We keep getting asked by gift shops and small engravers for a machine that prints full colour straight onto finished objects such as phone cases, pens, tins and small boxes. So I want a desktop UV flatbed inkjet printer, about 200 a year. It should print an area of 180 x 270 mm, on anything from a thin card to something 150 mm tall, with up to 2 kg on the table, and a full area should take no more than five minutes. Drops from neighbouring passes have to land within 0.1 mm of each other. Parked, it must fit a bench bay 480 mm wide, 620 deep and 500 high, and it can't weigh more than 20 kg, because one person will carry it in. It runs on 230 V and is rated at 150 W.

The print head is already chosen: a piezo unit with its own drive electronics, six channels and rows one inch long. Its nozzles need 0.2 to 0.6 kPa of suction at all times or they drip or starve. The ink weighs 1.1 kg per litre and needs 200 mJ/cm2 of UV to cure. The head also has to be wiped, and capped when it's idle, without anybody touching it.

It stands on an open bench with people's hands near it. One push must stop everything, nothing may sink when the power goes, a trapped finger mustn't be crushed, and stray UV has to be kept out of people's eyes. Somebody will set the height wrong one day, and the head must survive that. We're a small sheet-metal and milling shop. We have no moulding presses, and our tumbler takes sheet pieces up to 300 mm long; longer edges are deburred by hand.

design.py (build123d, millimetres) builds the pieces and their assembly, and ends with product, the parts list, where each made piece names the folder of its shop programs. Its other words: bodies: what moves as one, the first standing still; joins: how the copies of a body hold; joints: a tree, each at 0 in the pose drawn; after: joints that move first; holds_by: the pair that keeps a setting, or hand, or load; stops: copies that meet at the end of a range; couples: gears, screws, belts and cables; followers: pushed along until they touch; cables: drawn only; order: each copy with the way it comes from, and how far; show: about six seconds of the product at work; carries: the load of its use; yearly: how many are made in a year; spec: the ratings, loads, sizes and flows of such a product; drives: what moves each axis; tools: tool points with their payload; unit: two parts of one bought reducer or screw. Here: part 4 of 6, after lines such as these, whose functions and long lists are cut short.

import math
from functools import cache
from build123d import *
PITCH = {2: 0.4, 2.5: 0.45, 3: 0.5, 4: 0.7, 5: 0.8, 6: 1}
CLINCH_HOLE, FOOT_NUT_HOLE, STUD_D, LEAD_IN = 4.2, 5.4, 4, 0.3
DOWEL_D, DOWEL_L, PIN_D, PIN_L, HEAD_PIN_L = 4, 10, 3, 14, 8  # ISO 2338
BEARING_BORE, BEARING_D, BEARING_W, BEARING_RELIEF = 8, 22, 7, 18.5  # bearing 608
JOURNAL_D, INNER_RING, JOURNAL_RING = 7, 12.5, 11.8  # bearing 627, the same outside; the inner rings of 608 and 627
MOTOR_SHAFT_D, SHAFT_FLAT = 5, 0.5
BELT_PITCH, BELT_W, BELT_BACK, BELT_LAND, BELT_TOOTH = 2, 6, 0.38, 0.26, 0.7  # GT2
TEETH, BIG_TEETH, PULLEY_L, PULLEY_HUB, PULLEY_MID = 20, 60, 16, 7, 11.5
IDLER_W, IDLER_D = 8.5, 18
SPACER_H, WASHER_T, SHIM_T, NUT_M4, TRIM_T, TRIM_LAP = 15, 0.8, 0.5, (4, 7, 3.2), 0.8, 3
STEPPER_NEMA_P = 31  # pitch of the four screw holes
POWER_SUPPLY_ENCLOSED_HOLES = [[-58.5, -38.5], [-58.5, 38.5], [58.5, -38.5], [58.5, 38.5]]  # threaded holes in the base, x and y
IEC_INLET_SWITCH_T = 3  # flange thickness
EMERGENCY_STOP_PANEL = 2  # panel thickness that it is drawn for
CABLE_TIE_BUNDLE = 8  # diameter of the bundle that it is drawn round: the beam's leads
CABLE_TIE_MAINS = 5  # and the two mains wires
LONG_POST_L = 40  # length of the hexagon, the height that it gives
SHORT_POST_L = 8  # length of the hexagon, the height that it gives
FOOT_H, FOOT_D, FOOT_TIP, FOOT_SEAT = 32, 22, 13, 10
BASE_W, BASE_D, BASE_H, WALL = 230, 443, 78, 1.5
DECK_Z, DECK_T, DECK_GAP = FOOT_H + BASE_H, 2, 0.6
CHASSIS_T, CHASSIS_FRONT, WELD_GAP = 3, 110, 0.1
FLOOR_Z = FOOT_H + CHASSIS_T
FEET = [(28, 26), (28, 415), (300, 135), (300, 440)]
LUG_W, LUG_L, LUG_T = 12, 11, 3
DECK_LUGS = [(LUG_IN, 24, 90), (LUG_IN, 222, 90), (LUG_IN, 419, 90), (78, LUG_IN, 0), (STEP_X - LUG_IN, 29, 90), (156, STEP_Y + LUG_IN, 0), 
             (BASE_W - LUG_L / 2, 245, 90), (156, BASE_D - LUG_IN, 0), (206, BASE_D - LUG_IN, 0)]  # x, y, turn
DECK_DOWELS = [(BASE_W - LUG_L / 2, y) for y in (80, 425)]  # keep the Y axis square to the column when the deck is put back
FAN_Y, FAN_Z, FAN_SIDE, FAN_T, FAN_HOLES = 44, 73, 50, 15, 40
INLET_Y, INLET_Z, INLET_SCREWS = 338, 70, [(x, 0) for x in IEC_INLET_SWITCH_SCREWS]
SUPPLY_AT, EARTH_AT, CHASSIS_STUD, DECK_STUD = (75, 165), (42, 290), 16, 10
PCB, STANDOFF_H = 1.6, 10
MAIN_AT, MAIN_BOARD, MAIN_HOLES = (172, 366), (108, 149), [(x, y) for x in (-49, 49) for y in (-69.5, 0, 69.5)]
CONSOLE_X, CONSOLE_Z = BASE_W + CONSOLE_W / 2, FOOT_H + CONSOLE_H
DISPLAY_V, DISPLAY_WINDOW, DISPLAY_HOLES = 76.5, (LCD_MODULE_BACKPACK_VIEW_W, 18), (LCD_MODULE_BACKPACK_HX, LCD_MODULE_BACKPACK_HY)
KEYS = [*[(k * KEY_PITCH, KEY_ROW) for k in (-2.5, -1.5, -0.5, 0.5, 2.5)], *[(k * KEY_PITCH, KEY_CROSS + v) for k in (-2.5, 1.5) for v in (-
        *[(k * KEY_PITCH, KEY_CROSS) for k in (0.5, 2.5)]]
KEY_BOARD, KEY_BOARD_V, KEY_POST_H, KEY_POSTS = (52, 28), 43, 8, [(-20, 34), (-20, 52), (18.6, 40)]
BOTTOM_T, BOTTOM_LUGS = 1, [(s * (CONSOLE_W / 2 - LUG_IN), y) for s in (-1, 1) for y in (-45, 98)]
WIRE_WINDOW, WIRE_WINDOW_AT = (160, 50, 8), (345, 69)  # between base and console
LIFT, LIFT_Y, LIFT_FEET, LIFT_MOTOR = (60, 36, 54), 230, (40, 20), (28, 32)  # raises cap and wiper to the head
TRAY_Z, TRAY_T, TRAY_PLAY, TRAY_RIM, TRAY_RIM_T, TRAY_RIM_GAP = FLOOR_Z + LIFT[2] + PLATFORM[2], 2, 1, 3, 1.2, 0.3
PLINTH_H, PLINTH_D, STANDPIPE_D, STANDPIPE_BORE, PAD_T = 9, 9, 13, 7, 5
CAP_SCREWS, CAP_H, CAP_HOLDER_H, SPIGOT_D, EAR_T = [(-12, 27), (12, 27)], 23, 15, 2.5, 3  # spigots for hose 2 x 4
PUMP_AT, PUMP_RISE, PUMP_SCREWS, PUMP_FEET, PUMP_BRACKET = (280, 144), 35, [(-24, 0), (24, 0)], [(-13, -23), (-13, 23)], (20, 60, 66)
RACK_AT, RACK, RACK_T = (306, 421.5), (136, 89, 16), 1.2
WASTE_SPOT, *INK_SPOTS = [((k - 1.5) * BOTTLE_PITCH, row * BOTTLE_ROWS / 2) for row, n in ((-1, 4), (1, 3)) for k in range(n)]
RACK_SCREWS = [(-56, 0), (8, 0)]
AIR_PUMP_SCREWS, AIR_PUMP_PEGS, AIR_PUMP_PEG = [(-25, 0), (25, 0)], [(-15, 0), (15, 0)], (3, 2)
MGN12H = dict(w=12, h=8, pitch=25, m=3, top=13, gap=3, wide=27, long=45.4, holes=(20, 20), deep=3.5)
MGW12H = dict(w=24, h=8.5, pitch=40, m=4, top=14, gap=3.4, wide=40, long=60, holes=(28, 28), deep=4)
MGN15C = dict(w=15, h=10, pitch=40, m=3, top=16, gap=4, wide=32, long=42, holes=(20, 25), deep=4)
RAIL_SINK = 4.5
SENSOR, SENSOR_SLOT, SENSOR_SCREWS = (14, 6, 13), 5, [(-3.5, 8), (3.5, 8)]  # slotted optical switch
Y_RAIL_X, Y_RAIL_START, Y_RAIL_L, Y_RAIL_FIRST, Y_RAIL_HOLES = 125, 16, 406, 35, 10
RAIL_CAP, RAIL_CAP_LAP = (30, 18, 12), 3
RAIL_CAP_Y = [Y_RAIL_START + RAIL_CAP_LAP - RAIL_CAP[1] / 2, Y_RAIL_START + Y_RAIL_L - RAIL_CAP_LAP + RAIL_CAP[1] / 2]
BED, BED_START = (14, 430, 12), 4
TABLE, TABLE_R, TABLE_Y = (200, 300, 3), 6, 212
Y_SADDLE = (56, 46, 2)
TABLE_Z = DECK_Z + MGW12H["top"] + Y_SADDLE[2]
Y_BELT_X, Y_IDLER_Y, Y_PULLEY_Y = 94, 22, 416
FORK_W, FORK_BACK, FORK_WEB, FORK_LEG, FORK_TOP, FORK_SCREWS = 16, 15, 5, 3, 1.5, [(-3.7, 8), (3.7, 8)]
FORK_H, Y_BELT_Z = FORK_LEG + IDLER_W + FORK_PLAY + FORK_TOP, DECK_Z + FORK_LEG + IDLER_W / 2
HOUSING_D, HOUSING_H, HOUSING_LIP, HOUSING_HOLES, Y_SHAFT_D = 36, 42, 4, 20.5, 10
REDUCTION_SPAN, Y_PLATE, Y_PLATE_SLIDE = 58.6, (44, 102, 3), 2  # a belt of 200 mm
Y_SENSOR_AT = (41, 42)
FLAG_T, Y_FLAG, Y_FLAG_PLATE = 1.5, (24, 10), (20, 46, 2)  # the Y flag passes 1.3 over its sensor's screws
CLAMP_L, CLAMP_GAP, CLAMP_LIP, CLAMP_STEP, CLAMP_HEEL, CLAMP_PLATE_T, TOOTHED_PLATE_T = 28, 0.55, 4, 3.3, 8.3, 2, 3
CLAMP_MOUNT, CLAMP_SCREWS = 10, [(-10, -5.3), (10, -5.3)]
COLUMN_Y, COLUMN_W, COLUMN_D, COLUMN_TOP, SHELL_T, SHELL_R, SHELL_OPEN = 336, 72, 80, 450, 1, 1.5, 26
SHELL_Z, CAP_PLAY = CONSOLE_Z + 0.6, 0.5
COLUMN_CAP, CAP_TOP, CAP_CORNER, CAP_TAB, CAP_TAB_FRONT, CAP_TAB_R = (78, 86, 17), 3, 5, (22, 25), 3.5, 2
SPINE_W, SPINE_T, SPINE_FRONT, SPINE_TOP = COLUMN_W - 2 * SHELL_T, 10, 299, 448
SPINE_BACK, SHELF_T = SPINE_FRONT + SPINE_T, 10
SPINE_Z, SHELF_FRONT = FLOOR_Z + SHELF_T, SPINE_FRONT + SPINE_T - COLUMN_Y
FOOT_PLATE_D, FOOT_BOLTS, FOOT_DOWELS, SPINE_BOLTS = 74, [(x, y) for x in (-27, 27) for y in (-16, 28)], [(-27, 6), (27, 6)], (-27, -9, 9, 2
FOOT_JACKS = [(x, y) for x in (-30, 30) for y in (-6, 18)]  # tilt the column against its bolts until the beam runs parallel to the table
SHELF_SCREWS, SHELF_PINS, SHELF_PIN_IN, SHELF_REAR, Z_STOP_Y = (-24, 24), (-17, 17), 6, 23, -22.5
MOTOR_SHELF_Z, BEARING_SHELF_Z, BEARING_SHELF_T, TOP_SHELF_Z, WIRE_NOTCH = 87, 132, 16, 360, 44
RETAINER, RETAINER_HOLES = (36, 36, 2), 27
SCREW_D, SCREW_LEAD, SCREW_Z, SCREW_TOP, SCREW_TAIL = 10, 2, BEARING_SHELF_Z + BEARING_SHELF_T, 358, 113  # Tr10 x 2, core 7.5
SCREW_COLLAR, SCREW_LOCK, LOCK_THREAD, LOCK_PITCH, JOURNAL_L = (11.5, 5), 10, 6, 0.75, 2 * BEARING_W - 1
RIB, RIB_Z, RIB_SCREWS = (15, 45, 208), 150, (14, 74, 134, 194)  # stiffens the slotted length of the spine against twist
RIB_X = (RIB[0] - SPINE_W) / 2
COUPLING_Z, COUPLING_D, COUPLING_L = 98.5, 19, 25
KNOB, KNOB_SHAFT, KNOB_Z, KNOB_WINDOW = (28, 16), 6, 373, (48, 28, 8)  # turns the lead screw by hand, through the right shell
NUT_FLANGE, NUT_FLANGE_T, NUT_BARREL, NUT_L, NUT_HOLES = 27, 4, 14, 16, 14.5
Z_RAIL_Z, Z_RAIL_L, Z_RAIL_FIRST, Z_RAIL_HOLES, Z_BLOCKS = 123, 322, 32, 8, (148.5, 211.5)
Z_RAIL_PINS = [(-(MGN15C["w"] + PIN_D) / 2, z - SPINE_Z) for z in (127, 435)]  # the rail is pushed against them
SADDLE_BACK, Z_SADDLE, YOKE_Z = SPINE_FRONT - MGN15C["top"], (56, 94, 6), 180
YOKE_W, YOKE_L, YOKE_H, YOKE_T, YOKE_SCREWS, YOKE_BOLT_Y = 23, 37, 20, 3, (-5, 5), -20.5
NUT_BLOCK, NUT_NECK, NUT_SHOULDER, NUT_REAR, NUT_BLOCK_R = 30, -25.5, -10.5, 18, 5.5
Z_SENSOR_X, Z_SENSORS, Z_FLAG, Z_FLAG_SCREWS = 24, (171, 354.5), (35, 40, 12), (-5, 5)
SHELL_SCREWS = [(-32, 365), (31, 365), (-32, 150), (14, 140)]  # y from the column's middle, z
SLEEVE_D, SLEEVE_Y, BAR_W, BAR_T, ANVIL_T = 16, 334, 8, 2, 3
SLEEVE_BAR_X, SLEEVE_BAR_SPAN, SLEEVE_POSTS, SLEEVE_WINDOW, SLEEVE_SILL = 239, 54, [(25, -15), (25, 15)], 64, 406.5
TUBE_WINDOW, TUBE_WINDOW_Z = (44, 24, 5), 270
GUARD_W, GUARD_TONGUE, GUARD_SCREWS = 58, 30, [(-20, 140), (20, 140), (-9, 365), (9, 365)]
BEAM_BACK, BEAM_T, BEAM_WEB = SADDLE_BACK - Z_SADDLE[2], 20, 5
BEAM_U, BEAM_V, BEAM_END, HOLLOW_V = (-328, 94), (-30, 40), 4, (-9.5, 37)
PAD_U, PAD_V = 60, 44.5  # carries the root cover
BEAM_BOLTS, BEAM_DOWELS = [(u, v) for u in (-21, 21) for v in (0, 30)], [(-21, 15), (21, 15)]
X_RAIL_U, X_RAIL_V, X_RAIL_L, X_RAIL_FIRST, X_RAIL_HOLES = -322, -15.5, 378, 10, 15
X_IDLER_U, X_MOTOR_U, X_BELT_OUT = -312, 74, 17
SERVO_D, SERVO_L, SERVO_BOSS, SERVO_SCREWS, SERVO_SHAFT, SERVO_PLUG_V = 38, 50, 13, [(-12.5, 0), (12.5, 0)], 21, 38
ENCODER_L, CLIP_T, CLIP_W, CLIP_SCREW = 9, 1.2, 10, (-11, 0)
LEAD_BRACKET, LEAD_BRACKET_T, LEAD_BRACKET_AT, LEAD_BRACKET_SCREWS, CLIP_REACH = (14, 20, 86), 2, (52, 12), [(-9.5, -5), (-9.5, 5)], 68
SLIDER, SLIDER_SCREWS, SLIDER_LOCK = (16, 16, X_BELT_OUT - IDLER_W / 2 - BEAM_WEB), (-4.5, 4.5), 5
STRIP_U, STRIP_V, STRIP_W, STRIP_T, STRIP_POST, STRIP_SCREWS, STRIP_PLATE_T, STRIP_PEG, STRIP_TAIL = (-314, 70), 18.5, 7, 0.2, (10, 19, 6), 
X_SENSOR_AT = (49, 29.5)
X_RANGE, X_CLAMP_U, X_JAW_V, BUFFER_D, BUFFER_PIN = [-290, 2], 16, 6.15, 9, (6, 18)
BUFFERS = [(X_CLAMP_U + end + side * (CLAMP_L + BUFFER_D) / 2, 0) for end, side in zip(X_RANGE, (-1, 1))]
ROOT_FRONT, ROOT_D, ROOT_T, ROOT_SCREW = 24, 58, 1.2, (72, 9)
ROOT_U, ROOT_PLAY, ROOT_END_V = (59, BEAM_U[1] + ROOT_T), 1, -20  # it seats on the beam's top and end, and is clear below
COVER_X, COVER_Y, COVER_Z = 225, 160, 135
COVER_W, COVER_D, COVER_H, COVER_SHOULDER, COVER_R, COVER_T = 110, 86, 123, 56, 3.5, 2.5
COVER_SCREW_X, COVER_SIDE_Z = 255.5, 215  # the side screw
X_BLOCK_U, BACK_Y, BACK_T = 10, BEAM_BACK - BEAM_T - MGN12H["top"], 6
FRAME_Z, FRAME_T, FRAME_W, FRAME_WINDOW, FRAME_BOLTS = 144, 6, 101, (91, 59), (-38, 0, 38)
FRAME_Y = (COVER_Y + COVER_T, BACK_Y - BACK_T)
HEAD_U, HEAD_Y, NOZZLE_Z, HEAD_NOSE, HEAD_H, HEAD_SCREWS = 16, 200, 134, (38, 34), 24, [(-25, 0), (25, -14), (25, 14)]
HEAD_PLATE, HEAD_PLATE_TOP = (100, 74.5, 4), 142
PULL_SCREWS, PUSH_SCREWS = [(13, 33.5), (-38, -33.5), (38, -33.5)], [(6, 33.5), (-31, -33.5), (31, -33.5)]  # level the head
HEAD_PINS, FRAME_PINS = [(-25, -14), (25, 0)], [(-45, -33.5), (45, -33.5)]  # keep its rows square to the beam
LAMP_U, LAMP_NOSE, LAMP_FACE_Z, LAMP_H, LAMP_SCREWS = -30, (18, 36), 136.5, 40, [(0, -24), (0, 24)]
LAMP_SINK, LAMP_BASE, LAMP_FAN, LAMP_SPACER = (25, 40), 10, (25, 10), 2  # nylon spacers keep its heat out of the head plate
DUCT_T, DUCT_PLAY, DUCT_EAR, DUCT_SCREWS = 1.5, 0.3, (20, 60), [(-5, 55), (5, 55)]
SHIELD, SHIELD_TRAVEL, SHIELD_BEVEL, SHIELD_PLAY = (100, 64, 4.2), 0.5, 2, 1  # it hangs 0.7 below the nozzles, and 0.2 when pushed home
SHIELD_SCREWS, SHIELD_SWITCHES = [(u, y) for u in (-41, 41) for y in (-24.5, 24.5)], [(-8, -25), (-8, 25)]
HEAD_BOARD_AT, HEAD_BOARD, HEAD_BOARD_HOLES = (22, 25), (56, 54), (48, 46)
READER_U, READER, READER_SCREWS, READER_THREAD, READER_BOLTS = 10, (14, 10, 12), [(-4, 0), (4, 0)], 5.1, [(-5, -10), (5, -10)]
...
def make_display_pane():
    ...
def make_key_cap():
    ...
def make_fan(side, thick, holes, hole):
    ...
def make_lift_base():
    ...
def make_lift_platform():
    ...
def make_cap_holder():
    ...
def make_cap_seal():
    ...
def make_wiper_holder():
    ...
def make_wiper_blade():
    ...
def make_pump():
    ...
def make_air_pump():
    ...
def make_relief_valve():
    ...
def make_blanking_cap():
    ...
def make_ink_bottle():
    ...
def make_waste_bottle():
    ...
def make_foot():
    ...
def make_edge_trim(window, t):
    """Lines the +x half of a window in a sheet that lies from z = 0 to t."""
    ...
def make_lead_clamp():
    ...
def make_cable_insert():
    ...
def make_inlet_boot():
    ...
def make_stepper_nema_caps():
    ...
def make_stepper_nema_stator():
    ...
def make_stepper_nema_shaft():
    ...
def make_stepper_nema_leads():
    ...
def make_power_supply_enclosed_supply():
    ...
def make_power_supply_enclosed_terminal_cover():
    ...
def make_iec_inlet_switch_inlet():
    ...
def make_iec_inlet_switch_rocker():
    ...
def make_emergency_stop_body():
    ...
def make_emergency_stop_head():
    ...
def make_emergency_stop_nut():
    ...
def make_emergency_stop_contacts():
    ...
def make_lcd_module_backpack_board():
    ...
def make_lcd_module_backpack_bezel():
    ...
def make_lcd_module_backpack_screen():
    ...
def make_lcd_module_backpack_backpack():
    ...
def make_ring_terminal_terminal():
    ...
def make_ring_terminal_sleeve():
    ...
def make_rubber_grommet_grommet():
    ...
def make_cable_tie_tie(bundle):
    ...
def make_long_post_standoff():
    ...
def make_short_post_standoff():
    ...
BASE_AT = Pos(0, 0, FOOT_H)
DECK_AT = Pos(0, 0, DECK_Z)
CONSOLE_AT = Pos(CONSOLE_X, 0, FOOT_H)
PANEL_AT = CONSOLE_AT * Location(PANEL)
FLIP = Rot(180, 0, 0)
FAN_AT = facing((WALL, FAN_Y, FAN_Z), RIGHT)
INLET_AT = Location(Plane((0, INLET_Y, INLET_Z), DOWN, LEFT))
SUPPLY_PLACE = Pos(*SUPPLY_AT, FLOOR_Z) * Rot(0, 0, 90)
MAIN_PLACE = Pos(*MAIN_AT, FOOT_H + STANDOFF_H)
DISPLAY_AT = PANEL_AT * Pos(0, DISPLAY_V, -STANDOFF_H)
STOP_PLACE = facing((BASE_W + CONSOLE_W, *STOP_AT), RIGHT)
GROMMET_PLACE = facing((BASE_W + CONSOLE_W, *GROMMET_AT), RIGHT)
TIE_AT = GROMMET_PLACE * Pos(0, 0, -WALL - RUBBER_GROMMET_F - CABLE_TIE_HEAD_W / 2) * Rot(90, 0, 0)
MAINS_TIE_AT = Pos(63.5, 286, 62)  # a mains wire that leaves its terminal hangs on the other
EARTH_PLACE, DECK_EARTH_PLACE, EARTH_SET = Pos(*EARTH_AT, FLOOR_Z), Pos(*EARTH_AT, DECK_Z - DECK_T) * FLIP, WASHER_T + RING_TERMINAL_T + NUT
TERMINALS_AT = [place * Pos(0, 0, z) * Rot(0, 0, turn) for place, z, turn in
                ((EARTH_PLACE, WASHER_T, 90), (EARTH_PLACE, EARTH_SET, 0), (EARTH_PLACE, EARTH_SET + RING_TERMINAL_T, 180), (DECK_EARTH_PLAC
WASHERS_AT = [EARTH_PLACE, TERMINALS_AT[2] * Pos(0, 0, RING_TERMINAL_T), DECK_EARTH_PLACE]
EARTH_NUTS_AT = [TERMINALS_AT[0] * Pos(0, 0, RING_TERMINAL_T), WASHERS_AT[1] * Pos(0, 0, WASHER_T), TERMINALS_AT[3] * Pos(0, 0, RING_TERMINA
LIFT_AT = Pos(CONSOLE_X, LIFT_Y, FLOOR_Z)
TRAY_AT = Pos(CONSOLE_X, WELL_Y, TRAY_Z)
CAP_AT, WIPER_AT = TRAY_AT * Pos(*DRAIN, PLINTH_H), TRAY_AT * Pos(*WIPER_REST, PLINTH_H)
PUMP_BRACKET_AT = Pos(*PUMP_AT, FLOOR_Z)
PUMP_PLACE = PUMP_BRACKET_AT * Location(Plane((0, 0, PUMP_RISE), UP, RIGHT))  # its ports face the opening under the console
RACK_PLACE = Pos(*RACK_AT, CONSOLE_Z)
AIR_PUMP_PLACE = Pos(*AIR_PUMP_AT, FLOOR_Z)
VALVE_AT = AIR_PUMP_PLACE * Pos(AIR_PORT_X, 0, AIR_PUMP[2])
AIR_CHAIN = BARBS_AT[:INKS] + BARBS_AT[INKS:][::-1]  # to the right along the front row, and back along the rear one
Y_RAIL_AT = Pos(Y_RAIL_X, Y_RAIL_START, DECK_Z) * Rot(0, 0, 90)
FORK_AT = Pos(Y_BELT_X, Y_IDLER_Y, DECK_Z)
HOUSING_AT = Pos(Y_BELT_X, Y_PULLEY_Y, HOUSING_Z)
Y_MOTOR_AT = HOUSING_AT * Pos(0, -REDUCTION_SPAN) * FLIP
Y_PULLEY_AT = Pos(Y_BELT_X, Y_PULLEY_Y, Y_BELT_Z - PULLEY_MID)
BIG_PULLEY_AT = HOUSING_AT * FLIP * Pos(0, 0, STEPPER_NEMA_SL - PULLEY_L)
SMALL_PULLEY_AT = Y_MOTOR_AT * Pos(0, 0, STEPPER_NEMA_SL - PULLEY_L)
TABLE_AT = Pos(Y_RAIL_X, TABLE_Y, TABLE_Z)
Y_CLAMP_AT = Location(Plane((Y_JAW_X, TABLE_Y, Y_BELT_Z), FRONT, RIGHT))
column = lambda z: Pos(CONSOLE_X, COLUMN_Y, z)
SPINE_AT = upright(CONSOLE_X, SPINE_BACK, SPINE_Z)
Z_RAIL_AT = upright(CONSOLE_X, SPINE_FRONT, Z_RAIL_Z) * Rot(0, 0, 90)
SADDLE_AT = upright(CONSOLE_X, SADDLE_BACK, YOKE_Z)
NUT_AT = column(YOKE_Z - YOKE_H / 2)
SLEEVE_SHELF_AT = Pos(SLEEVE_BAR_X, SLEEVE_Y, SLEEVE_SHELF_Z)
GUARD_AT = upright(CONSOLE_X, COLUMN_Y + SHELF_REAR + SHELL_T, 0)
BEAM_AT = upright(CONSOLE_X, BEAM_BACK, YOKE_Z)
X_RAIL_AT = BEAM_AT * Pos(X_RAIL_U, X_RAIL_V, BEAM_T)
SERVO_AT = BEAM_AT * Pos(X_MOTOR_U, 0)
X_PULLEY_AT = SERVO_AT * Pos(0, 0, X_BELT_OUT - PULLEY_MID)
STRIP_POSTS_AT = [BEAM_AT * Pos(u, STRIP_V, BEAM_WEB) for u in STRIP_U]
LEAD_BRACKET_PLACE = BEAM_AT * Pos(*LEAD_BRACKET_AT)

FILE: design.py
LEAD_CLAMP_AT = LEAD_BRACKET_PLACE * Location(Plane((0, 0, -CLIP_REACH), UP, RIGHT))

BACK_AT = upright(CONSOLE_X, BACK_Y, YOKE_Z)
X_CLAMP_AT = Pos(CONSOLE_X + X_CLAMP_U, BEAM_BACK - X_BELT_OUT, YOKE_Z + X_JAW_V)
FRAME_AT = Pos(CONSOLE_X, HEAD_Y, FRAME_Z)
HEAD_PLATE_AT = Pos(CONSOLE_X, HEAD_Y, HEAD_PLATE_TOP)
HEAD_AT, LAMP_AT = HEAD_PLATE_AT * Pos(HEAD_U, 0), HEAD_PLATE_AT * Pos(LAMP_U, 0, LAMP_SPACER)
SHIELD_AT = HEAD_PLATE_AT * Pos(0, 0, -HEAD_PLATE[2] - SHIELD_TRAVEL)
SWITCHES_AT = [HEAD_PLATE_AT * Pos(at) for at in SHIELD_SWITCHES]
HEAD_BOARD_PLACE = BACK_AT * Pos(*HEAD_BOARD_AT, BACK_T + SHORT_POST_L)
READER_BRACKET_AT = Pos(CONSOLE_X + READER_U, BACK_Y, YOKE_Z + READER_V)
HANGER_AT = Pos(CONSOLE_X + HANGER_U, BACK_Y, YOKE_Z + HANGER_V)

STEPPERS_AT = [Y_MOTOR_AT * Rot(0, 0, 180), column(MOTOR_SHELF_Z) * Rot(0, 0, -90)]
SENSORS_AT = [Pos(*Y_SENSOR_AT, DECK_Z), *[Location((CONSOLE_X + Z_SENSOR_X, SPINE_BACK, z), (-90, 0, 0)) for z in Z_SENSORS], BEAM_AT * Pos(*X_SENSOR_AT, BEAM_WEB) * Rot(0, 0, -90)]
IDLERS_AT = [Pos(Y_BELT_X, Y_IDLER_Y, Y_BELT_Z), BEAM_AT * Pos(X_IDLER_U, 0, X_BELT_OUT)]
BEARINGS_AT = [HOUSING_AT * Pos(0, 0, z) for z in Y_SHAFT_SEATS]
SCREW_BEARINGS_AT = [column(z - BEARING_W) for z in (SCREW_Z - BEARING_W, SCREW_Z, TOP_SHELF_Z + SHELF_T)]
INSERTS_AT = [SLEEVE_SHELF_AT * Pos(0, 0, ANVIL_T + SPACER_H / 2), HANGER_AT * Pos(*HANGER_BAR, SPACER_H / 2)]
SPACERS_AT = [*[SLEEVE_SHELF_AT * Pos(0, s * SLEEVE_BAR_SPAN / 2, ANVIL_T) for s in (-1, 1)], *[HANGER_AT * Pos(HANGER_BAR[0], HANGER_BAR[1] + s * HANGER_SPAN / 2) for s in (-1, 1)],
              column(SCREW_Z) * Pos(0, Z_STOP_Y)]

# ---- Screws: what each set holds, its kind and its places. Those of the drives, the beam and the carriage go in with medium thread glue.

HEADS = {"Cap": "ISO4762", "Pan": "ISO7045", "Button": "ISO7380", "Countersunk": "ISO10642", "Set": "ISO4026"}


def on(place, spots, face=UP):
    return [place * facing(s, face) for s in spots]


def rail_screws(place, kind, first, count):
    return on(place, [(x, 0, kind["h"] - RAIL_SINK) for x in rail_holes(kind, first, count)])


def set_screws(place, bore, length):
    """One on the shaft's flat, one a quarter turn on."""
    return on(place, [(bore / 2 - SHAFT_FLAT + length, 0, PULLEY_HUB / 2)], RIGHT) + on(place, [(0, bore / 2 + length, PULLEY_HUB / 2)], REAR)


SCREWS = {
    "feet": ("Cap screw M4x16", on(Pos(), level(FEET, FOOT_H - FOOT_SEAT), DOWN)),
    "supply": ("Pan screw M3x5", on(SUPPLY_PLACE, level(POWER_SUPPLY_ENCLOSED_HOLES, -CHASSIS_T - SHIM_T), DOWN)),  # on washers: any deeper, they could touch live parts
    "inlet": ("Countersunk screw M3x8", on(INLET_AT, level(INLET_SCREWS, IEC_INLET_SWITCH_T + 0.15))),
    "fan": ("Button screw M3x20", on(FAN_AT, level(grid(FAN_HOLES, FAN_HOLES), -WALL), DOWN)),
    "main board": ("Pan screw M3x6", on(MAIN_PLACE, level(MAIN_HOLES, PCB))),
    "key board": ("Pan screw M3x6", on(PANEL_AT, level(KEY_POSTS, -KEY_POST_H - PCB), DOWN)),
    "display": ("Pan screw M2x6", on(DISPLAY_AT, level(grid(*DISPLAY_HOLES), -PCB), DOWN)),
    "bottom cover": ("Pan screw M3x6", on(CONSOLE_AT, level(BOTTOM_LUGS, 0), DOWN)),
    "deck": ("Pan screw M3x6", on(DECK_AT, level(DECK_LUGS, 0))),
    "pump": ("Pan screw M3x6", on(PUMP_PLACE, level(PUMP_SCREWS, EAR_T))),
    "pump bracket": ("Pan screw M3x6", on(PUMP_BRACKET_AT, level(PUMP_FEET, -CHASSIS_T), DOWN)),
    "air pump": ("Pan screw M3x6", on(AIR_PUMP_PLACE, level(AIR_PUMP_SCREWS, EAR_T))),
    "lift": ("Pan screw M3x8", on(LIFT_AT, level(grid(*LIFT_FEET), -CHASSIS_T), DOWN)),
    "cap and wiper": ("Pan screw M3x16", on(TRAY_AT, level(STATION_SCREWS, PLINTH_H + EAR_T))),
    "rack": ("Pan screw M3x20", on(RACK_PLACE, level(RACK_SCREWS, RACK[2]))),
    "Y rail": ("Cap screw M4x16", rail_screws(Y_RAIL_AT, MGW12H, Y_RAIL_FIRST, Y_RAIL_HOLES)),
    "rail caps": ("Pan screw M3x20", on(DECK_AT, [(Y_RAIL_X, y, RAIL_CAP[2]) for y in RAIL_CAP_Y])),
    "Y housing": ("Button screw M3x8", on(HOUSING_AT, level(grid(HOUSING_HOLES, HOUSING_HOLES), HOUSING_H + DECK_T))),
    "Y motor plate": ("Cap screw M3x8", on(HOUSING_AT, level(grid(HOUSING_HOLES, HOUSING_HOLES), -Y_PLATE[2]), DOWN)),
    "Y motor": ("Cap screw M3x6", on(Y_MOTOR_AT, level(grid(STEPPER_NEMA_P, STEPPER_NEMA_P), Y_PLATE[2]))),
    "Y pulley": ("Set screw M3x3", set_screws(Y_PULLEY_AT, BEARING_BORE, 3)),
    "big pulley": ("Set screw M4x5", set_screws(BIG_PULLEY_AT, BEARING_BORE, 5)),
    "small pulley": ("Set screw M3x5", set_screws(SMALL_PULLEY_AT, MOTOR_SHAFT_D, 5)),
    "Y idler": ("Button screw M3x14", on(FORK_AT, [(0, 0, FORK_H)])),
    "Y tension": ("Pan screw M3x10", on(DECK_AT, [(Y_BELT_X + x, WALL + DECK_GAP, z) for x, z in FORK_SCREWS], FRONT)),
    "Y sensor": ("Button screw M3x8", on(SENSORS_AT[0], level(SENSOR_SCREWS, EAR_T))),
    "table": ("Countersunk screw M3x8", on(TABLE_AT, level(grid(*MGW12H["holes"]) + TABLE_CLAMP_SCREWS, TABLE[2]))),
    "Y flag": ("Countersunk screw M3x6", on(TABLE_AT, level(TABLE_FLAG_SCREWS, TABLE[2]))),
    "Y belt": ("Button screw M3x8", on(Y_CLAMP_AT, level(CLAMP_SCREWS, CLAMP_GAP + TOOTHED_PLATE_T))),
    "column": ("Cap screw M6x12", on(column(FOOT_H), level(FOOT_BOLTS, 0), DOWN)),
    "jacks": ("Set screw M4x5", on(column(FLOOR_Z), level(FOOT_JACKS, -5), DOWN)),
    "spine": ("Cap screw M4x16", on(column(FLOOR_Z), [(x, SHELF_FRONT - SPINE_T / 2, 4) for x in SPINE_BOLTS], DOWN)),
    "motor shelf": ("Cap screw M4x16", on(SPINE_AT, level(SPINE_SCREWS[:2], SPINE_T - 4))),
    "bearing shelf": ("Cap screw M4x16", on(SPINE_AT, level(SPINE_SCREWS[2:4], SPINE_T - 4))),
    "top shelf": ("Cap screw M4x16", on(SPINE_AT, level(SPINE_SCREWS[4:], SPINE_T - 4))),
    "rib": ("Cap screw M4x16", on(SPINE_AT, level(SPINE_RIB_SCREWS, SPINE_T - 4))),
    "Z motor": ("Cap screw M3x10", on(column(MOTOR_SHELF_Z), level(grid(STEPPER_NEMA_P, STEPPER_NEMA_P), SHELF_T - 3))),
    "retainer": ("Cap screw M3x8", on(column(SCREW_Z), level(grid(RETAINER_HOLES, RETAINER_HOLES), RETAINER[2]))),
    "release knob": ("Set screw M3x5", set_screws(column(KNOB_Z), KNOB_SHAFT, 5)),
    "Z rail": ("Cap screw M3x12", rail_screws(Z_RAIL_AT, MGN15C, Z_RAIL_FIRST, Z_RAIL_HOLES - 1)),
    "column cap": ("Pan screw M3x20", on(Z_RAIL_AT, [(rail_holes(MGN15C, Z_RAIL_FIRST, Z_RAIL_HOLES)[-1], 0, MGN15C["h"] + CAP_TAB_FRONT)])),
    "Z sensors": ("Button screw M3x8", [s for place in SENSORS_AT[1:3] for s in on(place, level(SENSOR_SCREWS, EAR_T))]),
    "left shell": ("Pan screw M3x6", on(column(0), [(-COLUMN_W / 2, y, z) for y, z in SHELL_SCREWS], LEFT)),
    "right shell": ("Button screw M3x6", on(column(0), [(COLUMN_W / 2, y, z) for y, z in SHELL_SCREWS], RIGHT)),
    "sleeve shelf": ("Button screw M3x8", on(SLEEVE_SHELF_AT, level(SLEEVE_POSTS, ANVIL_T))),
    "column bar": ("Pan screw M3x20", [place * Pos(0, 0, SPACER_H + BAR_T) for place in SPACERS_AT[:2]]),
    "Z stop": ("Cap screw M3x20", [SPACERS_AT[4] * Pos(0, 0, SPACER_H)]),
    "guard": ("Button screw M3x6", on(GUARD_AT, level(GUARD_SCREWS, 0), DOWN)),
    "Z saddle": ("Cap screw M3x6", on(SADDLE_AT, level(SADDLE_SCREWS, Z_SADDLE[2] - 3))),
    "yoke": ("Cap screw M3x6", on(SADDLE_AT, [(0, v, Z_SADDLE[2] - 3) for v in YOKE_SCREWS])),
    "yoke left": ("Cap screw M3x8", on(column(YOKE_Z), [(-YOKE_W / 2, YOKE_BOLT_Y, z) for z in YOKE_SCREWS], LEFT)),
    "yoke right": ("Cap screw M3x8", on(column(YOKE_Z), [(YOKE_W / 2, YOKE_BOLT_Y, z) for z in YOKE_SCREWS], RIGHT)),
    "lead nut": ("Cap screw M3x10", on(NUT_AT, level(grid(NUT_HOLES, NUT_HOLES), -NUT_FLANGE_T), DOWN)),
    "Z flag": ("Button screw M3x6", on(column(YOKE_Z), [(x, NUT_REAR + FLAG_T, 0) for x in Z_FLAG_SCREWS], REAR)),
    "beam": ("Countersunk screw M4x10", on(BEAM_AT, level(BEAM_BOLTS, BEAM_WEB))),
    "X motor": ("Countersunk screw M3x8", on(SERVO_AT, level(SERVO_SCREWS, BEAM_WEB))),
    "X pulley": ("Set screw M3x5", set_screws(X_PULLEY_AT, MOTOR_SHAFT_D, 5)),
    "X rail": ("Cap screw M3x10", rail_screws(X_RAIL_AT, MGN12H, X_RAIL_FIRST, X_RAIL_HOLES)),
    "X idler": ("Button screw M3x14", on(IDLERS_AT[1], [(0, 0, IDLER_W / 2)])),
    "X tension": ("Pan screw M3x16", on(BEAM_AT, [(BEAM_U[0], v, BEAM_WEB + SLIDER[2] / 2) for v in SLIDER_SCREWS], LEFT)),
    "X lock": ("Button screw M3x10", on(BEAM_AT, [(X_IDLER_U + SLIDER_LOCK, 0, 0)], DOWN)),
    "X sensor": ("Button screw M3x8", on(SENSORS_AT[3], level(SENSOR_SCREWS, EAR_T))),
    "strip": ("Pan screw M3x12", [s for place in STRIP_POSTS_AT for s in on(place, level(STRIP_SCREWS, STRIP_POST[2] + STRIP_T + STRIP_PLATE_T))]),
    "root top": ("Pan screw M3x6", on(BEAM_AT, [(ROOT_SCREW[0], PAD_V + ROOT_T, ROOT_SCREW[1])], REAR)),
    "root end": ("Button screw M3x6", on(BEAM_AT, [(ROOT_U[1], ROOT_END_V, ROOT_SCREW[1])], RIGHT)),

    "lead bracket": ("Button screw M3x6", on(LEAD_BRACKET_PLACE, level(LEAD_BRACKET_SCREWS, -LEAD_BRACKET_T), DOWN)),
    "lead clamp": ("Pan screw M3x6", on(LEAD_CLAMP_AT, [(*CLIP_SCREW, 2 * CLIP_T)])),
    "carriage": ("Cap screw M3x6", on(BACK_AT, level(grid(*MGN12H["holes"], X_BLOCK_U, X_RAIL_V), BACK_T - 3))),
    "X clamp": ("Cap screw M3x8", on(BACK_AT, level(X_CLAMP_BOLTS, BACK_T - 3))),
    "X belt": ("Button screw M3x8", on(X_CLAMP_AT, level(CLAMP_SCREWS, CLAMP_GAP + CLAMP_PLATE_T))),
    "frame": ("Pan screw M3x12", on(BACK_AT, level(BACK_BOLTS, 0), DOWN)),
    "pull": ("Cap screw M3x12", on(FRAME_AT, level(PULL_SCREWS, FRAME_T))),
    "push": ("Set screw M3x8", on(FRAME_AT, level(PUSH_SCREWS, FRAME_T))),
    "head": ("Cap screw M3x6", on(HEAD_AT, level(HEAD_SCREWS, EAR_T))),
    "lamp": ("Cap screw M3x8", on(LAMP_AT, level(LAMP_SCREWS, EAR_T))),
    "duct": ("Button screw M3x8", on(LAMP_AT, [(x, FRAME_Y[1] - HEAD_Y - EAR_T, z) for x, z in DUCT_SCREWS], FRONT)),
    "head board": ("Pan screw M3x5", on(HEAD_BOARD_PLACE, level(grid(*HEAD_BOARD_HOLES), PCB))),
    "reader": ("Pan screw M2x6", on(READER_BRACKET_AT, level(READER_SCREWS, 0, 0, READER_REACH))),
    "reader bracket": ("Button screw M3x6", on(READER_BRACKET_AT, [(u, FLAG_T, v) for u, v in READER_BOLTS], REAR)),
    "hanger": ("Button screw M3x8", on(HANGER_AT, [(u, ANVIL_T, v) for u, v in HANGER_BOLTS], REAR)),
    "carriage bar": ("Pan screw M3x20", [place * Pos(0, 0, SPACER_H + BAR_T) for place in SPACERS_AT[2:4]]),
    "cover front": ("Pan screw M3x8", on(Pos(), [(COVER_SCREW_X, COVER_Y, FRAME_Z + FRAME_T / 2)], FRONT)),
    "cover side": ("Button screw M3x8", on(Pos(), [(COVER_X + COVER_W, BACK_Y - BACK_T / 2, COVER_SIDE_Z)], RIGHT)),
}


CLINCH_NUTS = {  # by the piece that they are pressed into
    "Console-1": on(RACK_PLACE, level(RACK_SCREWS, -WALL), DOWN),
    "Pump bracket-1": on(PUMP_PLACE, level(PUMP_SCREWS, -WALL), DOWN) + on(PUMP_BRACKET_AT, level(PUMP_FEET, WALL)),
    "Lead bracket-1": on(LEAD_CLAMP_AT, [(*CLIP_SCREW, -LEAD_BRACKET_T)], DOWN),
    "Deck-1": on(SENSORS_AT[0], level(SENSOR_SCREWS, -DECK_T), DOWN),
}
DOWELS_AT = on(column(FOOT_H), level(FOOT_DOWELS, 0)) + on(SADDLE_AT, level(BEAM_DOWELS, 0.5)) + on(DECK_AT, level(DECK_DOWELS, 0), DOWN)
DOWEL_HOSTS = [*["Column foot-1"] * 2, *["Z saddle-1"] * 2, "Dowel lug-1", "Dowel lug-2"]
PINS_AT = on(SPINE_AT, level(SPINE_PINS, -SHELF_PIN_IN) + level(Z_RAIL_PINS, SPINE_T + 2.5 - PIN_L)) + on(HEAD_PLATE_AT, level(FRAME_PINS, 0.5 - HEAD_PLATE[2]))
PIN_HOSTS = [host for host in ("Motor shelf-1", "Bearing shelf-1", "Top shelf-1", "Spine-1", "Carriage frame-1") for _ in range(2)]


def clinch_nuts(host):
    hosts = [name for name, places in CLINCH_NUTS.items() for _ in places]
    return [f"Clinch nut-{n}" for n, name in enumerate(hosts, 1) if name == host]


def screw_copies(kind):
    head, _, size = kind.split()
    screw = make_screw(HEADS[head], *map(float, size[1:].split("x")))
    return [place * screw for k, places in SCREWS.values() if k == kind for place in places]


def screws(*uses):
    """The names of the copies in these sets."""
    names = []
    for use in uses:
        kind = SCREWS[use][0]
        sets = [u for u, (k, places) in SCREWS.items() if k == kind for _ in places]
        names += [f"{kind}-{n}" for n, u in enumerate(sets, 1) if u == use]
    return names


if __name__ == "__main__":
    lug, foot, key, clinch_nut, dowel = make_lug(), make_foot(), make_key_cap(), make_clinch_nut(3, CLINCH_HOLE, 6.3, 1.5), make_dowel(DOWEL_D, DOWEL_L)
    motor_pulley, idler_wheel, idler_hub = make_pulley(TEETH, MOTOR_SHAFT_D, 16, 16), make_idler_wheel(), make_idler_hub()
    pin, sensor, z_block, rail_cap = make_dowel(PIN_D, PIN_L), make_fork_sensor(), make_block(MGN15C), make_rail_cap()
    ink_bottle, damper, strip_post, strip_plate = make_ink_bottle(), make_damper(), make_strip_post(), make_strip_plate()
    assembly = Compound(children=[
        BASE_AT * make_chassis(),  # Chassis-1
        BASE_AT * make_base_wall(),  # Base wall-1
        CONSOLE_AT * make_console(),  # Console-1
        *[DECK_AT * Pos(x, y, -DECK_T - LUG_T) * Rot(0, 0, turn) * lug for x, y, turn in DECK_LUGS],  # Lug
        *[CONSOLE_AT * Pos(x, y, BOTTOM_T) * Rot(0, 0, 90) * lug for x, y in BOTTOM_LUGS],  # Lug
        *[DECK_AT * Pos(x, y, -DECK_T - LUG_T) * Rot(0, 0, 90) * make_dowel_lug() for x, y in DECK_DOWELS],  # Dowel lug
        DECK_AT * make_deck(),  # Deck-1
        CONSOLE_AT * make_bottom_cover(),  # Bottom cover-1
        *[Pos(x, y) * foot for x, y in FEET],  # Foot
        *[Pos(x, y, FLOOR_Z) * make_clinch_nut(4, FOOT_NUT_HOLE, 7.9, 2) for x, y in FEET],  # Foot nut
        SUPPLY_PLACE * make_power_supply_enclosed_supply(),  # Power supply-1
        SUPPLY_PLACE * make_power_supply_enclosed_terminal_cover(),  # Terminal cover-1
        *[place * FLIP * tube(7, 3.2, 0, SHIM_T) for place in SCREWS["supply"][1]],  # Washer M3
        INLET_AT * make_iec_inlet_switch_inlet(),  # Mains inlet-1
        INLET_AT * make_iec_inlet_switch_rocker(),  # Mains rocker-1
        INLET_AT * make_inlet_boot(),  # Inlet boot-1
        MAINS_TIE_AT * make_cable_tie_tie(CABLE_TIE_MAINS),  # Mains tie-1
        EARTH_PLACE * Pos(0, 0, -CHASSIS_T) * make_stud(CHASSIS_STUD),  # Chassis earth stud-1
        DECK_EARTH_PLACE * Pos(0, 0, -DECK_T) * make_stud(DECK_STUD),  # Deck earth stud-1
        *[place * make_ring_terminal_terminal() for place in TERMINALS_AT],  # Earth terminal
        *[place * make_ring_terminal_sleeve() for place in TERMINALS_AT],  # Terminal sleeve
        *[place * tube(8, 4.3, 0, WASHER_T) for place in WASHERS_AT],  # Lock washer
        *[place * make_nut(*NUT_M4) for place in EARTH_NUTS_AT],  # Nut M4
        FAN_AT * make_fan(FAN_SIDE, FAN_T, FAN_HOLES, 4.3),  # Base fan-1
        *[place * make_nut(3, 5.5, 2.4) for place in on(INLET_AT, level(INLET_SCREWS, -WALL), DOWN) + on(FAN_AT, level(grid(FAN_HOLES, FAN_HOLES), FAN_T))],  # Nut M3
        MAIN_PLACE * make_main_board(),  # Main board-1
        *[MAIN_PLACE * Pos(x, y, -STANDOFF_H) * tube(CLINCH_HOLE, 3, 0, STANDOFF_H) for x, y in MAIN_HOLES],  # Board standoff
        *[place * tube(CLINCH_HOLE, 3, 0, KEY_POST_H) for place in on(PANEL_AT, level(KEY_POSTS, 0), DOWN)],  # Key standoff
        *[place * tube(CLINCH_HOLE, 2, 0, STANDOFF_H) for place in on(PANEL_AT, level(grid(*DISPLAY_HOLES, 0, DISPLAY_V), 0), DOWN)],  # Display standoff
        *[place * clinch_nut for places in CLINCH_NUTS.values() for place in places],  # Clinch nut
        PANEL_AT * make_overlay(),  # Overlay-1
        PANEL_AT * make_display_pane(),  # Display pane-1
        *[PANEL_AT * Pos(u, v) * key for u, v in KEYS],  # Key cap
        PANEL_AT * Pos(0, KEY_BOARD_V, -KEY_POST_H) * Rot(0, 180, 0) * make_key_board(),  # Key board-1
        DISPLAY_AT * make_lcd_module_backpack_board(),  # Display-1
        DISPLAY_AT * make_lcd_module_backpack_bezel(),  # Display bezel-1
        DISPLAY_AT * make_lcd_module_backpack_screen(),  # Display screen-1
        DISPLAY_AT * make_lcd_module_backpack_backpack(),  # Display backpack-1
        STOP_PLACE * make_emergency_stop_body(),  # Stop button-1
        STOP_PLACE * make_emergency_stop_head(),  # Stop button head-1
        STOP_PLACE * Pos(0, 0, EMERGENCY_STOP_PANEL - WALL) * make_emergency_stop_nut(),  # Stop button ring-1
        STOP_PLACE * make_emergency_stop_contacts(),  # Stop button contacts-1
        GROMMET_PLACE * make_rubber_grommet_grommet(),  # Grommet-1
        TIE_AT * make_cable_tie_tie(CABLE_TIE_BUNDLE),  # Cable tie-1
        Location(Plane((BASE_W, *WIRE_WINDOW_AT), DOWN, RIGHT)) * make_edge_trim((WIRE_WINDOW[1], WIRE_WINDOW[0], WIRE_WINDOW[2]), WALL),  # Wire edging-1
        LIFT_AT * make_lift_base(),  # Lift base-1
        TRAY_AT * make_lift_platform(),  # Lift platform-1
        TRAY_AT * make_service_tray(),  # Service tray-1
        TRAY_AT * Pos(0, 0, TRAY_T) * make_absorber_pad(),  # Absorber pad-1
        CAP_AT * make_cap_holder(),  # Cap holder-1
        CAP_AT * make_cap_seal(),  # Head cap-1
        WIPER_AT * make_wiper_holder(),  # Wiper holder-1
        WIPER_AT * make_wiper_blade(),  # Wiper-1
        PUMP_BRACKET_AT * make_pump_bracket(),  # Pump bracket-1
        PUMP_PLACE * make_pump(),  # Pump-1
        RACK_PLACE * make_bottle_tray(),  # Bottle tray-1
        RACK_PLACE * make_bottle_holder(),  # Bottle holder-1
        *[RACK_PLACE * Pos(x, y, TRAY_T) * ink_bottle for x, y in INK_SPOTS],  # Ink bottle
        RACK_PLACE * Pos(*WASTE_SPOT, TRAY_T) * make_waste_bottle(),  # Waste bottle-1
        AIR_PUMP_PLACE * make_air_pump(),  # Air pump-1
        VALVE_AT * make_relief_valve(),  # Relief valve-1
        AIR_CHAIN[-1] * make_blanking_cap(),  # Blanking cap-1
        Pos(Y_RAIL_X, BED_START, DECK_Z - DECK_T) * make_rail_bed(),  # Rail bed-1
        Y_RAIL_AT * make_rail(MGW12H, Y_RAIL_L, Y_RAIL_FIRST, Y_RAIL_HOLES),  # Y rail-1
        Y_RAIL_AT * Pos(TABLE_Y - Y_RAIL_START, 0) * make_block(MGW12H),  # Y block-1
        *[Pos(Y_RAIL_X, y, DECK_Z) * Rot(0, 0, turn) * rail_cap for y, turn in zip(RAIL_CAP_Y, (0, 180))],  # Rail cap
        FORK_AT * make_idler_fork(),  # Idler fork-1
        *[place * idler_wheel for place in IDLERS_AT],  # Idler wheel
        *[place * idler_hub for place in IDLERS_AT],  # Idler hub
        HOUSING_AT * make_y_housing(),  # Y housing-1
        HOUSING_AT * make_y_shaft(),  # Y shaft-1
        *[place * make_outer_ring(INNER_RING) for place in BEARINGS_AT],  # Outer ring
        *[place * tube(INNER_RING, BEARING_BORE, 0, BEARING_W) for place in BEARINGS_AT],  # Inner ring
        HOUSING_AT * Pos(0, 0, -Y_PLATE[2]) * make_y_motor_plate(),  # Y motor plate-1
        *[place * make_stepper_nema_caps() for place in STEPPERS_AT],  # Stepper motor
        *[place * make_stepper_nema_stator() for place in STEPPERS_AT],  # Stepper stator
        *[place * Rot(0, 0, 90) * make_stepper_nema_shaft() for place in STEPPERS_AT],  # Stepper shaft
        *[place * make_stepper_nema_leads() for place in STEPPERS_AT],  # Stepper leads
        *[place * motor_pulley for place in (SMALL_PULLEY_AT, X_PULLEY_AT)],  # Motor pulley
        BIG_PULLEY_AT * make_pulley(BIG_TEETH, BEARING_BORE, 20, 42, 4),  # Big pulley-1
        Y_PULLEY_AT * make_pulley(TEETH, BEARING_BORE, 16, 16),  # Y pulley-1
        BIG_PULLEY_AT * Pos(0, 0, PULLEY_MID - BELT_W / 2) * Rot(0, 0, 90) * make_belt(BIG_TEETH, TEETH, REDUCTION_SPAN),  # Reduction belt-1
        Y_PULLEY_AT * Pos(0, 0, PULLEY_MID - BELT_W / 2) * Rot(0, 0, -90) * make_belt(TEETH, TEETH, Y_PULLEY_Y - Y_IDLER_Y),  # Y belt-1
        *[place * sensor for place in SENSORS_AT],  # Fork sensor
        TABLE_AT * Pos(0, 0, -Y_SADDLE[2]) * make_y_saddle(),  # Y saddle-1
        TABLE_AT * make_table(),  # Table-1
        Pos(Y_SENSOR_AT[0], TABLE_Y, TABLE_Z) * make_y_flag(),  # Y flag-1
        Y_CLAMP_AT * make_y_belt_clamp(),  # Y belt clamp-1
        Y_CLAMP_AT * Pos(0, 0, CLAMP_GAP) * Rot(0, 180, 0) * make_toothed_plate(),  # Toothed plate-1
        column(FLOOR_Z) * make_column_foot(),  # Column foot-1
        SPINE_AT * make_spine(),  # Spine-1
        column(RIB_Z) * Pos(RIB_X, SHELF_FRONT) * make_column_rib(),  # Column rib-1
        *[place * dowel for place in DOWELS_AT],  # Dowel
        *[place * pin for place in PINS_AT],  # Pin
        column(MOTOR_SHELF_Z) * make_motor_shelf(),  # Motor shelf-1
        column(BEARING_SHELF_Z) * make_bearing_shelf(),  # Bearing shelf-1
        column(TOP_SHELF_Z) * make_top_shelf(),  # Top shelf-1
        column(SCREW_Z) * make_bearing_retainer(),  # Bearing retainer-1
        *[place * make_outer_ring(JOURNAL_RING) for place in SCREW_BEARINGS_AT],  # Z outer ring
        *[place * tube(JOURNAL_RING, JOURNAL_D, 0, BEARING_W) for place in SCREW_BEARINGS_AT],  # Z inner ring
        column(SCREW_Z) * make_lead_screw(),  # Lead screw-1
        column(SCREW_Z - 2 * BEARING_W) * FLIP * make_lock_nut(),  # Lock nut-1
        column(COUPLING_Z) * make_coupling(),  # Coupling-1
        column(KNOB_Z) * make_release_knob(),  # Release knob-1
        NUT_AT * make_lead_nut(),  # Lead nut-1
        NUT_AT * make_nut_block(),  # Nut block-1
        column(YOKE_Z) * Pos(0, NUT_REAR) * make_z_flag(),  # Z flag-1
        Pos(CONSOLE_X, SADDLE_BACK, YOKE_Z) * make_yoke(),  # Yoke-1
        SADDLE_AT * make_z_saddle(),  # Z saddle-1
        Z_RAIL_AT * make_rail(MGN15C, Z_RAIL_L, Z_RAIL_FIRST, Z_RAIL_HOLES),  # Z rail-1
        *[Z_RAIL_AT * Pos(z - Z_RAIL_Z, 0) * z_block for z in Z_BLOCKS],  # Z block
        GUARD_AT * make_cable_guard(),  # Cable guard-1
        column(SHELL_Z) * make_left_shell(),  # Left shell-1
        column(SHELL_Z) * make_right_shell(),  # Right shell-1
        *[upright(CONSOLE_X, COLUMN_Y + COLUMN_D / 2, TUBE_WINDOW_Z) * Rot(0, 0, turn) * make_edge_trim(TUBE_WINDOW, SHELL_T) for turn in (180, 0)],  # Tube edging
        column(COLUMN_TOP) * make_column_cap(),  # Column cap-1
        *[SLEEVE_SHELF_AT * Pos(x, y, -LONG_POST_L) * make_long_post_standoff() for x, y in SLEEVE_POSTS],  # Long post
        SLEEVE_SHELF_AT * make_sleeve_shelf(),  # Sleeve shelf-1
        *[place * tube(6, 3.2, 0, SPACER_H) for place in SPACERS_AT],  # Spacer
        *[place * make_cable_insert() for place in INSERTS_AT],  # Cable insert
        SLEEVE_SHELF_AT * Pos(0, 0, ANVIL_T + SPACER_H) * make_column_bar(),  # Column bar-1
        BEAM_AT * make_beam(),  # Beam-1
        X_RAIL_AT * make_rail(MGN12H, X_RAIL_L, X_RAIL_FIRST, X_RAIL_HOLES),  # X rail-1
        X_RAIL_AT * Pos(X_BLOCK_U - X_RAIL_U, 0) * make_block(MGN12H),  # X block-1
        SERVO_AT * make_servo(),  # Servo motor-1
        SERVO_AT * make_servo_shaft(),  # Servo shaft-1
        LEAD_BRACKET_PLACE * make_lead_bracket(),  # Lead bracket-1
        LEAD_CLAMP_AT * make_lead_clamp(),  # Lead clamp-1

        BEAM_AT * Pos(X_IDLER_U, 0, BEAM_WEB) * make_idler_slider(),  # Idler slider-1
        IDLERS_AT[1] * Pos(0, 0, -BELT_W / 2) * make_belt(TEETH, TEETH, X_MOTOR_U - X_IDLER_U),  # X belt-1
        *[BEAM_AT * Pos(u, v) * make_dowel(*BUFFER_PIN) for u, v in BUFFERS],  # Buffer pin
        *[BEAM_AT * Pos(u, v) * tube(BUFFER_D, BUFFER_PIN[0], BEAM_WEB, BUFFER_PIN[1]) for u, v in BUFFERS],  # Buffer
        *[place * strip_post for place in STRIP_POSTS_AT],  # Strip post
        *[place * Pos(0, 0, STRIP_POST[2] + STRIP_T) * strip_plate for place in STRIP_POSTS_AT],  # Strip plate
        BEAM_AT * Pos(0, STRIP_V, BEAM_WEB + STRIP_POST[2]) * make_encoder_strip(),  # Encoder strip-1
        BEAM_AT * Pos(ROOT_U[0], 0, ROOT_FRONT) * make_root_cover(),  # Root cover-1
        BACK_AT * make_carriage_back(),  # Carriage back-1
        X_CLAMP_AT * make_x_belt_clamp(),  # X belt clamp-1
        X_CLAMP_AT * Pos(0, 0, CLAMP_GAP) * make_clamp_plate(),  # Clamp plate-1
        FRAME_AT * make_carriage_frame(),  # Carriage frame-1
        HEAD_PLATE_AT * make_head_plate(),  # Head plate-1
        *[HEAD_AT * Pos(x, y, 0.2 - HEAD_PLATE[2]) * make_dowel(PIN_D, HEAD_PIN_L) for x, y in HEAD_PINS],  # Head pin
        HEAD_AT * make_printhead(),  # Printhead-1
        *[HEAD_AT * Pos(x, y, HEAD_H) * damper for x, y in DAMPER_SPOTS],  # Ink damper
        LAMP_AT * make_lamp(),  # UV lamp-1
        LAMP_AT * Pos(0, 0, LAMP_H) * make_fan(*LAMP_FAN, 20, 2.8),  # Lamp fan-1
        *[LAMP_AT * Pos(at) * tube(7, 3.2, -LAMP_SPACER, 0) for at in LAMP_SCREWS],  # Lamp spacer
        LAMP_AT * make_lamp_duct(),  # Lamp duct-1
        SHIELD_AT * make_lamp_shield(),  # Lamp shield-1
        *[place * make_shoulder_screw() for place in on(SHIELD_AT, level(SHIELD_SCREWS, SHIELD_TRAVEL), DOWN)],  # Shoulder screw
        *[place * make_shield_switch() for place in SWITCHES_AT],  # Shield switch
        *[place * make_switch_plunger() for place in SWITCHES_AT],  # Switch plunger
        *[HEAD_BOARD_PLACE * Pos(u, v, -SHORT_POST_L) * make_short_post_standoff() for u, v in grid(*HEAD_BOARD_HOLES)],  # Short post
        HEAD_BOARD_PLACE * make_head_board(),  # Head board-1
        READER_BRACKET_AT * make_reader_bracket(),  # Reader bracket-1
        READER_BRACKET_AT * Pos(0, READER_REACH, -FLAG_T) * make_reader(),  # Encoder reader-1
        HANGER_AT * make_sleeve_hanger(),  # Sleeve hanger-1
        HANGER_AT * Pos(*HANGER_BAR, SPACER_H) * make_carriage_bar(),  # Carriage bar-1
        upright(COVER_X, COVER_Y, COVER_Z) * make_carriage_cover(),  # Carriage cover-1
        *screw_copies("Button screw M3x6"),  # Button screw M3x6
        *screw_copies("Button screw M3x8"),  # Button screw M3x8
        *screw_copies("Button screw M3x10"),  # Button screw M3x10
        *screw_copies("Button screw M3x14"),  # Button screw M3x14
        *screw_copies("Button screw M3x20"),  # Button screw M3x20
        *screw_copies("Cap screw M3x6"),  # Cap screw M3x6
        *screw_copies("Cap screw M3x8"),  # Cap screw M3x8
        *screw_copies("Cap screw M3x10"),  # Cap screw M3x10
        *screw_copies("Cap screw M3x12"),  # Cap screw M3x12
        *screw_copies("Cap screw M3x20"),  # Cap screw M3x20
        *screw_copies("Cap screw M4x16"),  # Cap screw M4x16
        *screw_copies("Cap screw M6x12"),  # Cap screw M6x12
        *screw_copies("Countersunk screw M3x6"),  # Countersunk screw M3x6
        *screw_copies("Countersunk screw M3x8"),  # Countersunk screw M3x8
        *screw_copies("Countersunk screw M4x10"),  # Countersunk screw M4x10
        *screw_copies("Pan screw M2x6"),  # Pan screw M2x6
        *screw_copies("Pan screw M3x5"),  # Pan screw M3x5
        *screw_copies("Pan screw M3x6"),  # Pan screw M3x6
        *screw_copies("Pan screw M3x8"),  # Pan screw M3x8
        *screw_copies("Pan screw M3x10"),  # Pan screw M3x10
        *screw_copies("Pan screw M3x12"),  # Pan screw M3x12
        *screw_copies("Pan screw M3x16"),  # Pan screw M3x16
        *screw_copies("Pan screw M3x20"),  # Pan screw M3x20
        *screw_copies("Set screw M3x3"),  # Set screw M3x3
        *screw_copies("Set screw M3x5"),  # Set screw M3x5
        *screw_copies("Set screw M3x8"),  # Set screw M3x8
        *screw_copies("Set screw M4x5"),  # Set screw M4x5
    ])


# ---- Product

def each(piece, count, first=1):
    return [f"{piece}-{n}" for n in range(first, first + count)]


def made(material, finish, *names):
    return {name: {"folder": name.lower().replace(" ", "_"), "material": material, "finish": finish} for name in names}


def bought(name, material, finish, grams, threads=(), **more):
    return {"bought": name, "material": material, "finish": finish, "grams": grams, **({"threads": threads} if threads else {}), **more}


def thread(d, start, end, male=False, pitch=None):
    return {"male": male, "d": d, "pitch": pitch or PITCH[d], "from": start, "to": end}


def tapped(spots, m, z0, z1):
    return [thread(m, (x, y, z0), (x, y, z1)) for x, y in spots]


def block_threads(kind):
    return tapped(grid(*kind["holes"]), 3, kind["top"], kind["top"] - kind["deep"])


def hub_threads(bore, hub, m=3):
    return [thread(m, (x * bore / 2, y * bore / 2, PULLEY_HUB / 2), (x * hub / 2, y * hub / 2, PULLEY_HUB / 2)) for x, y, _ in (RIGHT, REAR)]


def post_threads(high):
    return [thread(3, (0, 0, -0.75), (0, 0, -6), True), thread(3, (0, 0, high), (0, 0, high - 6))]


def spot(place, *local):
    return tuple((place * Pos(*local)).position)


def put(way, *names, travel=60):
    return {"put": names, "from": way, "travel": travel}


def fix(way, *uses):
    return put(way, *screws(*uses), travel=24)


def group(name, first, *steps):
    return {"group": name, "steps": [{"put": first}, *steps]}


def with_set_screws(pulley, use, *ways):
    return group(use, [pulley], *[put(way, name, travel=10) for way, name in zip(ways, screws(use))])


def stepper(n):
    return [f"Stepper {part}-{n}" for part in ("motor", "stator", "shaft", "leads")]


def earth_terminal(way, n):
    return put(way, f"Earth terminal-{n}", f"Terminal sleeve-{n}")


def hinge(name, body, place, axis):
    return {"name": name, "type": "hinge", "on": body, "moves": name, "at": spot(place), "axis": axis}


GREY, BLUE_GREY, BLACK = "#767a79 paint", "#6d7177 paint", "#161618 paint"
STEEL, PLATE, ALUMINIUM = "steel DC01", "mild steel S235", "aluminium 6061-T6"
X_GUIDE, Y_GUIDE, Z_GUIDE = (f"profile rail and carriage miniature {size}, {length} long" for size, length in (("12, long", X_RAIL_L), ("12 wide, long", Y_RAIL_L), ("15, standard, two carriages", Z_RAIL_L)))
STEPPER, SERVO = "NEMA stepper motor 17, 42 x 40, D shaft 5, 0.42 N m", "DC servo motor with encoder 38 x 50, 24 V 40 W, 0.07 N m"
LEAD_SCREW, IDLER = "lead screw Tr10 x 2 with machined ends, collar and bronze flange nut", "ball bearing idler pulley GT2, 20 teeth, bore 3"
INLET, DISPLAY = "IEC appliance inlet with switch and fuse, C14, 10 A, screwed", "LCD module with I2C backpack 1602, 16 x 2, 80 x 36, 5 V"
SUPPLY, TERMINAL = "enclosed power supply 24 V 150 W, 6.5 A, 159 x 97 x 30", "crimp ring terminal M4, red, 0.5-1.5 mm2"
KEYPAD, PLUNGER_SWITCH = "sealed self-adhesive membrane keypad, 11 dome switches, clear window, 12-way tail", "plunger switch M6, 1 NC, opens at 0.1, stroke 1.5, 1 N"
STATION_LIFT = "capping station lift actuator, stroke 25, 40 N, with stepper motor 24 V 0.4 A, lead screw and home switch"
STOP, LAMP = "emergency stop button 16 mm, 30 mm head, twist release, 2 NC", "air-cooled UV LED lamp 395 nm, 24 V 20 W, with heat sink, thermal cut-out and fan of 6 m3/h"
CAPPING, WIPER = "sprung capping top for a one-inch printhead", "printhead wiper in its holder"
PANEL_OUT, PANEL_IN, KEY_NUMBERS = tuple(PANEL.z_dir), tuple(-PANEL.z_dir), range(1, len(KEYS) + 1)

PIECES = {
    **made(PLATE, GREY, "Chassis", "Lug", "Dowel lug"),
    **made(STEEL, GREY, "Base wall", "Console", "Deck", "Bottom cover", "Left shell", "Right shell", "Bottle holder"),
    **made(STEEL, BLACK, "Y flag", "Root cover", "Strip plate", "Carriage bar", "Lead bracket"),
    **made(STEEL, "zinc steel", "Pump bracket", "Clamp plate", "Bearing retainer", "Z flag", "Cable guard", "Column bar", "Reader bracket"),
    **made(PLATE, "zinc steel", "Y motor plate", "Yoke", "Sleeve shelf"),
    **made(PLATE, BLACK, "Sleeve hanger"),
    **made("stainless steel 303", "steel", "Y shaft"),
    **made("aluminium 5052-H32", "black anodised", "Y saddle"),
    **made(ALUMINIUM, GREY, "Table"),
    **made(ALUMINIUM, BLUE_GREY, "Idler fork"),
    **made(ALUMINIUM, "aluminium", "Rail bed", "Y housing", "Y belt clamp", "Toothed plate", "Column foot", "Spine", "Column rib", "Motor shelf", "Bearing shelf", "Top shelf", "Nut block"),
    **made(ALUMINIUM, "black anodised", "Beam", "Z saddle", "Idler slider", "X belt clamp", "Carriage back", "Carriage frame", "Head plate", "Lamp shield"),
    **made("resin", BLUE_GREY, "Rail cap", "Column cap", "Carriage cover"),
    **made("resin", GREY, "Bottle tray"),
    **made("resin", BLACK, "Service tray"),
    **made("resin", "black plastic", "Strip post"),
    **made("ABS", "black plastic", "Lamp duct"),
    **made("felt", "grey fabric", "Absorber pad"),
    **made("FR4", "green", "Main board", "Key board", "Head board"),
    **{kind: {"bought": f"{HEADS[kind.split()[0]]} {kind.split()[2]}", "finish": "zinc steel"} for kind, _ in SCREWS.values()},
    "Nut M3": {"bought": "ISO4032 M3"},
    "Nut M4": {"bought": "ISO4032 M4"},
    "Washer M3": {"bought": "ISO7089 M3"},
    "Lock nut": {"bought": f"ISO10511 M{LOCK_THREAD}x{LOCK_PITCH}"},
    "Foot nut": {"bought": "CLINCH M4"},
    "Chassis earth stud": {"bought": f"STUD M4x{CHASSIS_STUD}"},
    "Deck earth stud": {"bought": f"STUD M4x{DECK_STUD}", "finish": GREY},
    "Clinch nut": {"bought": "CLINCH M3"},
    "Board standoff": {"bought": f"STANDOFF M3x{STANDOFF_H}"},
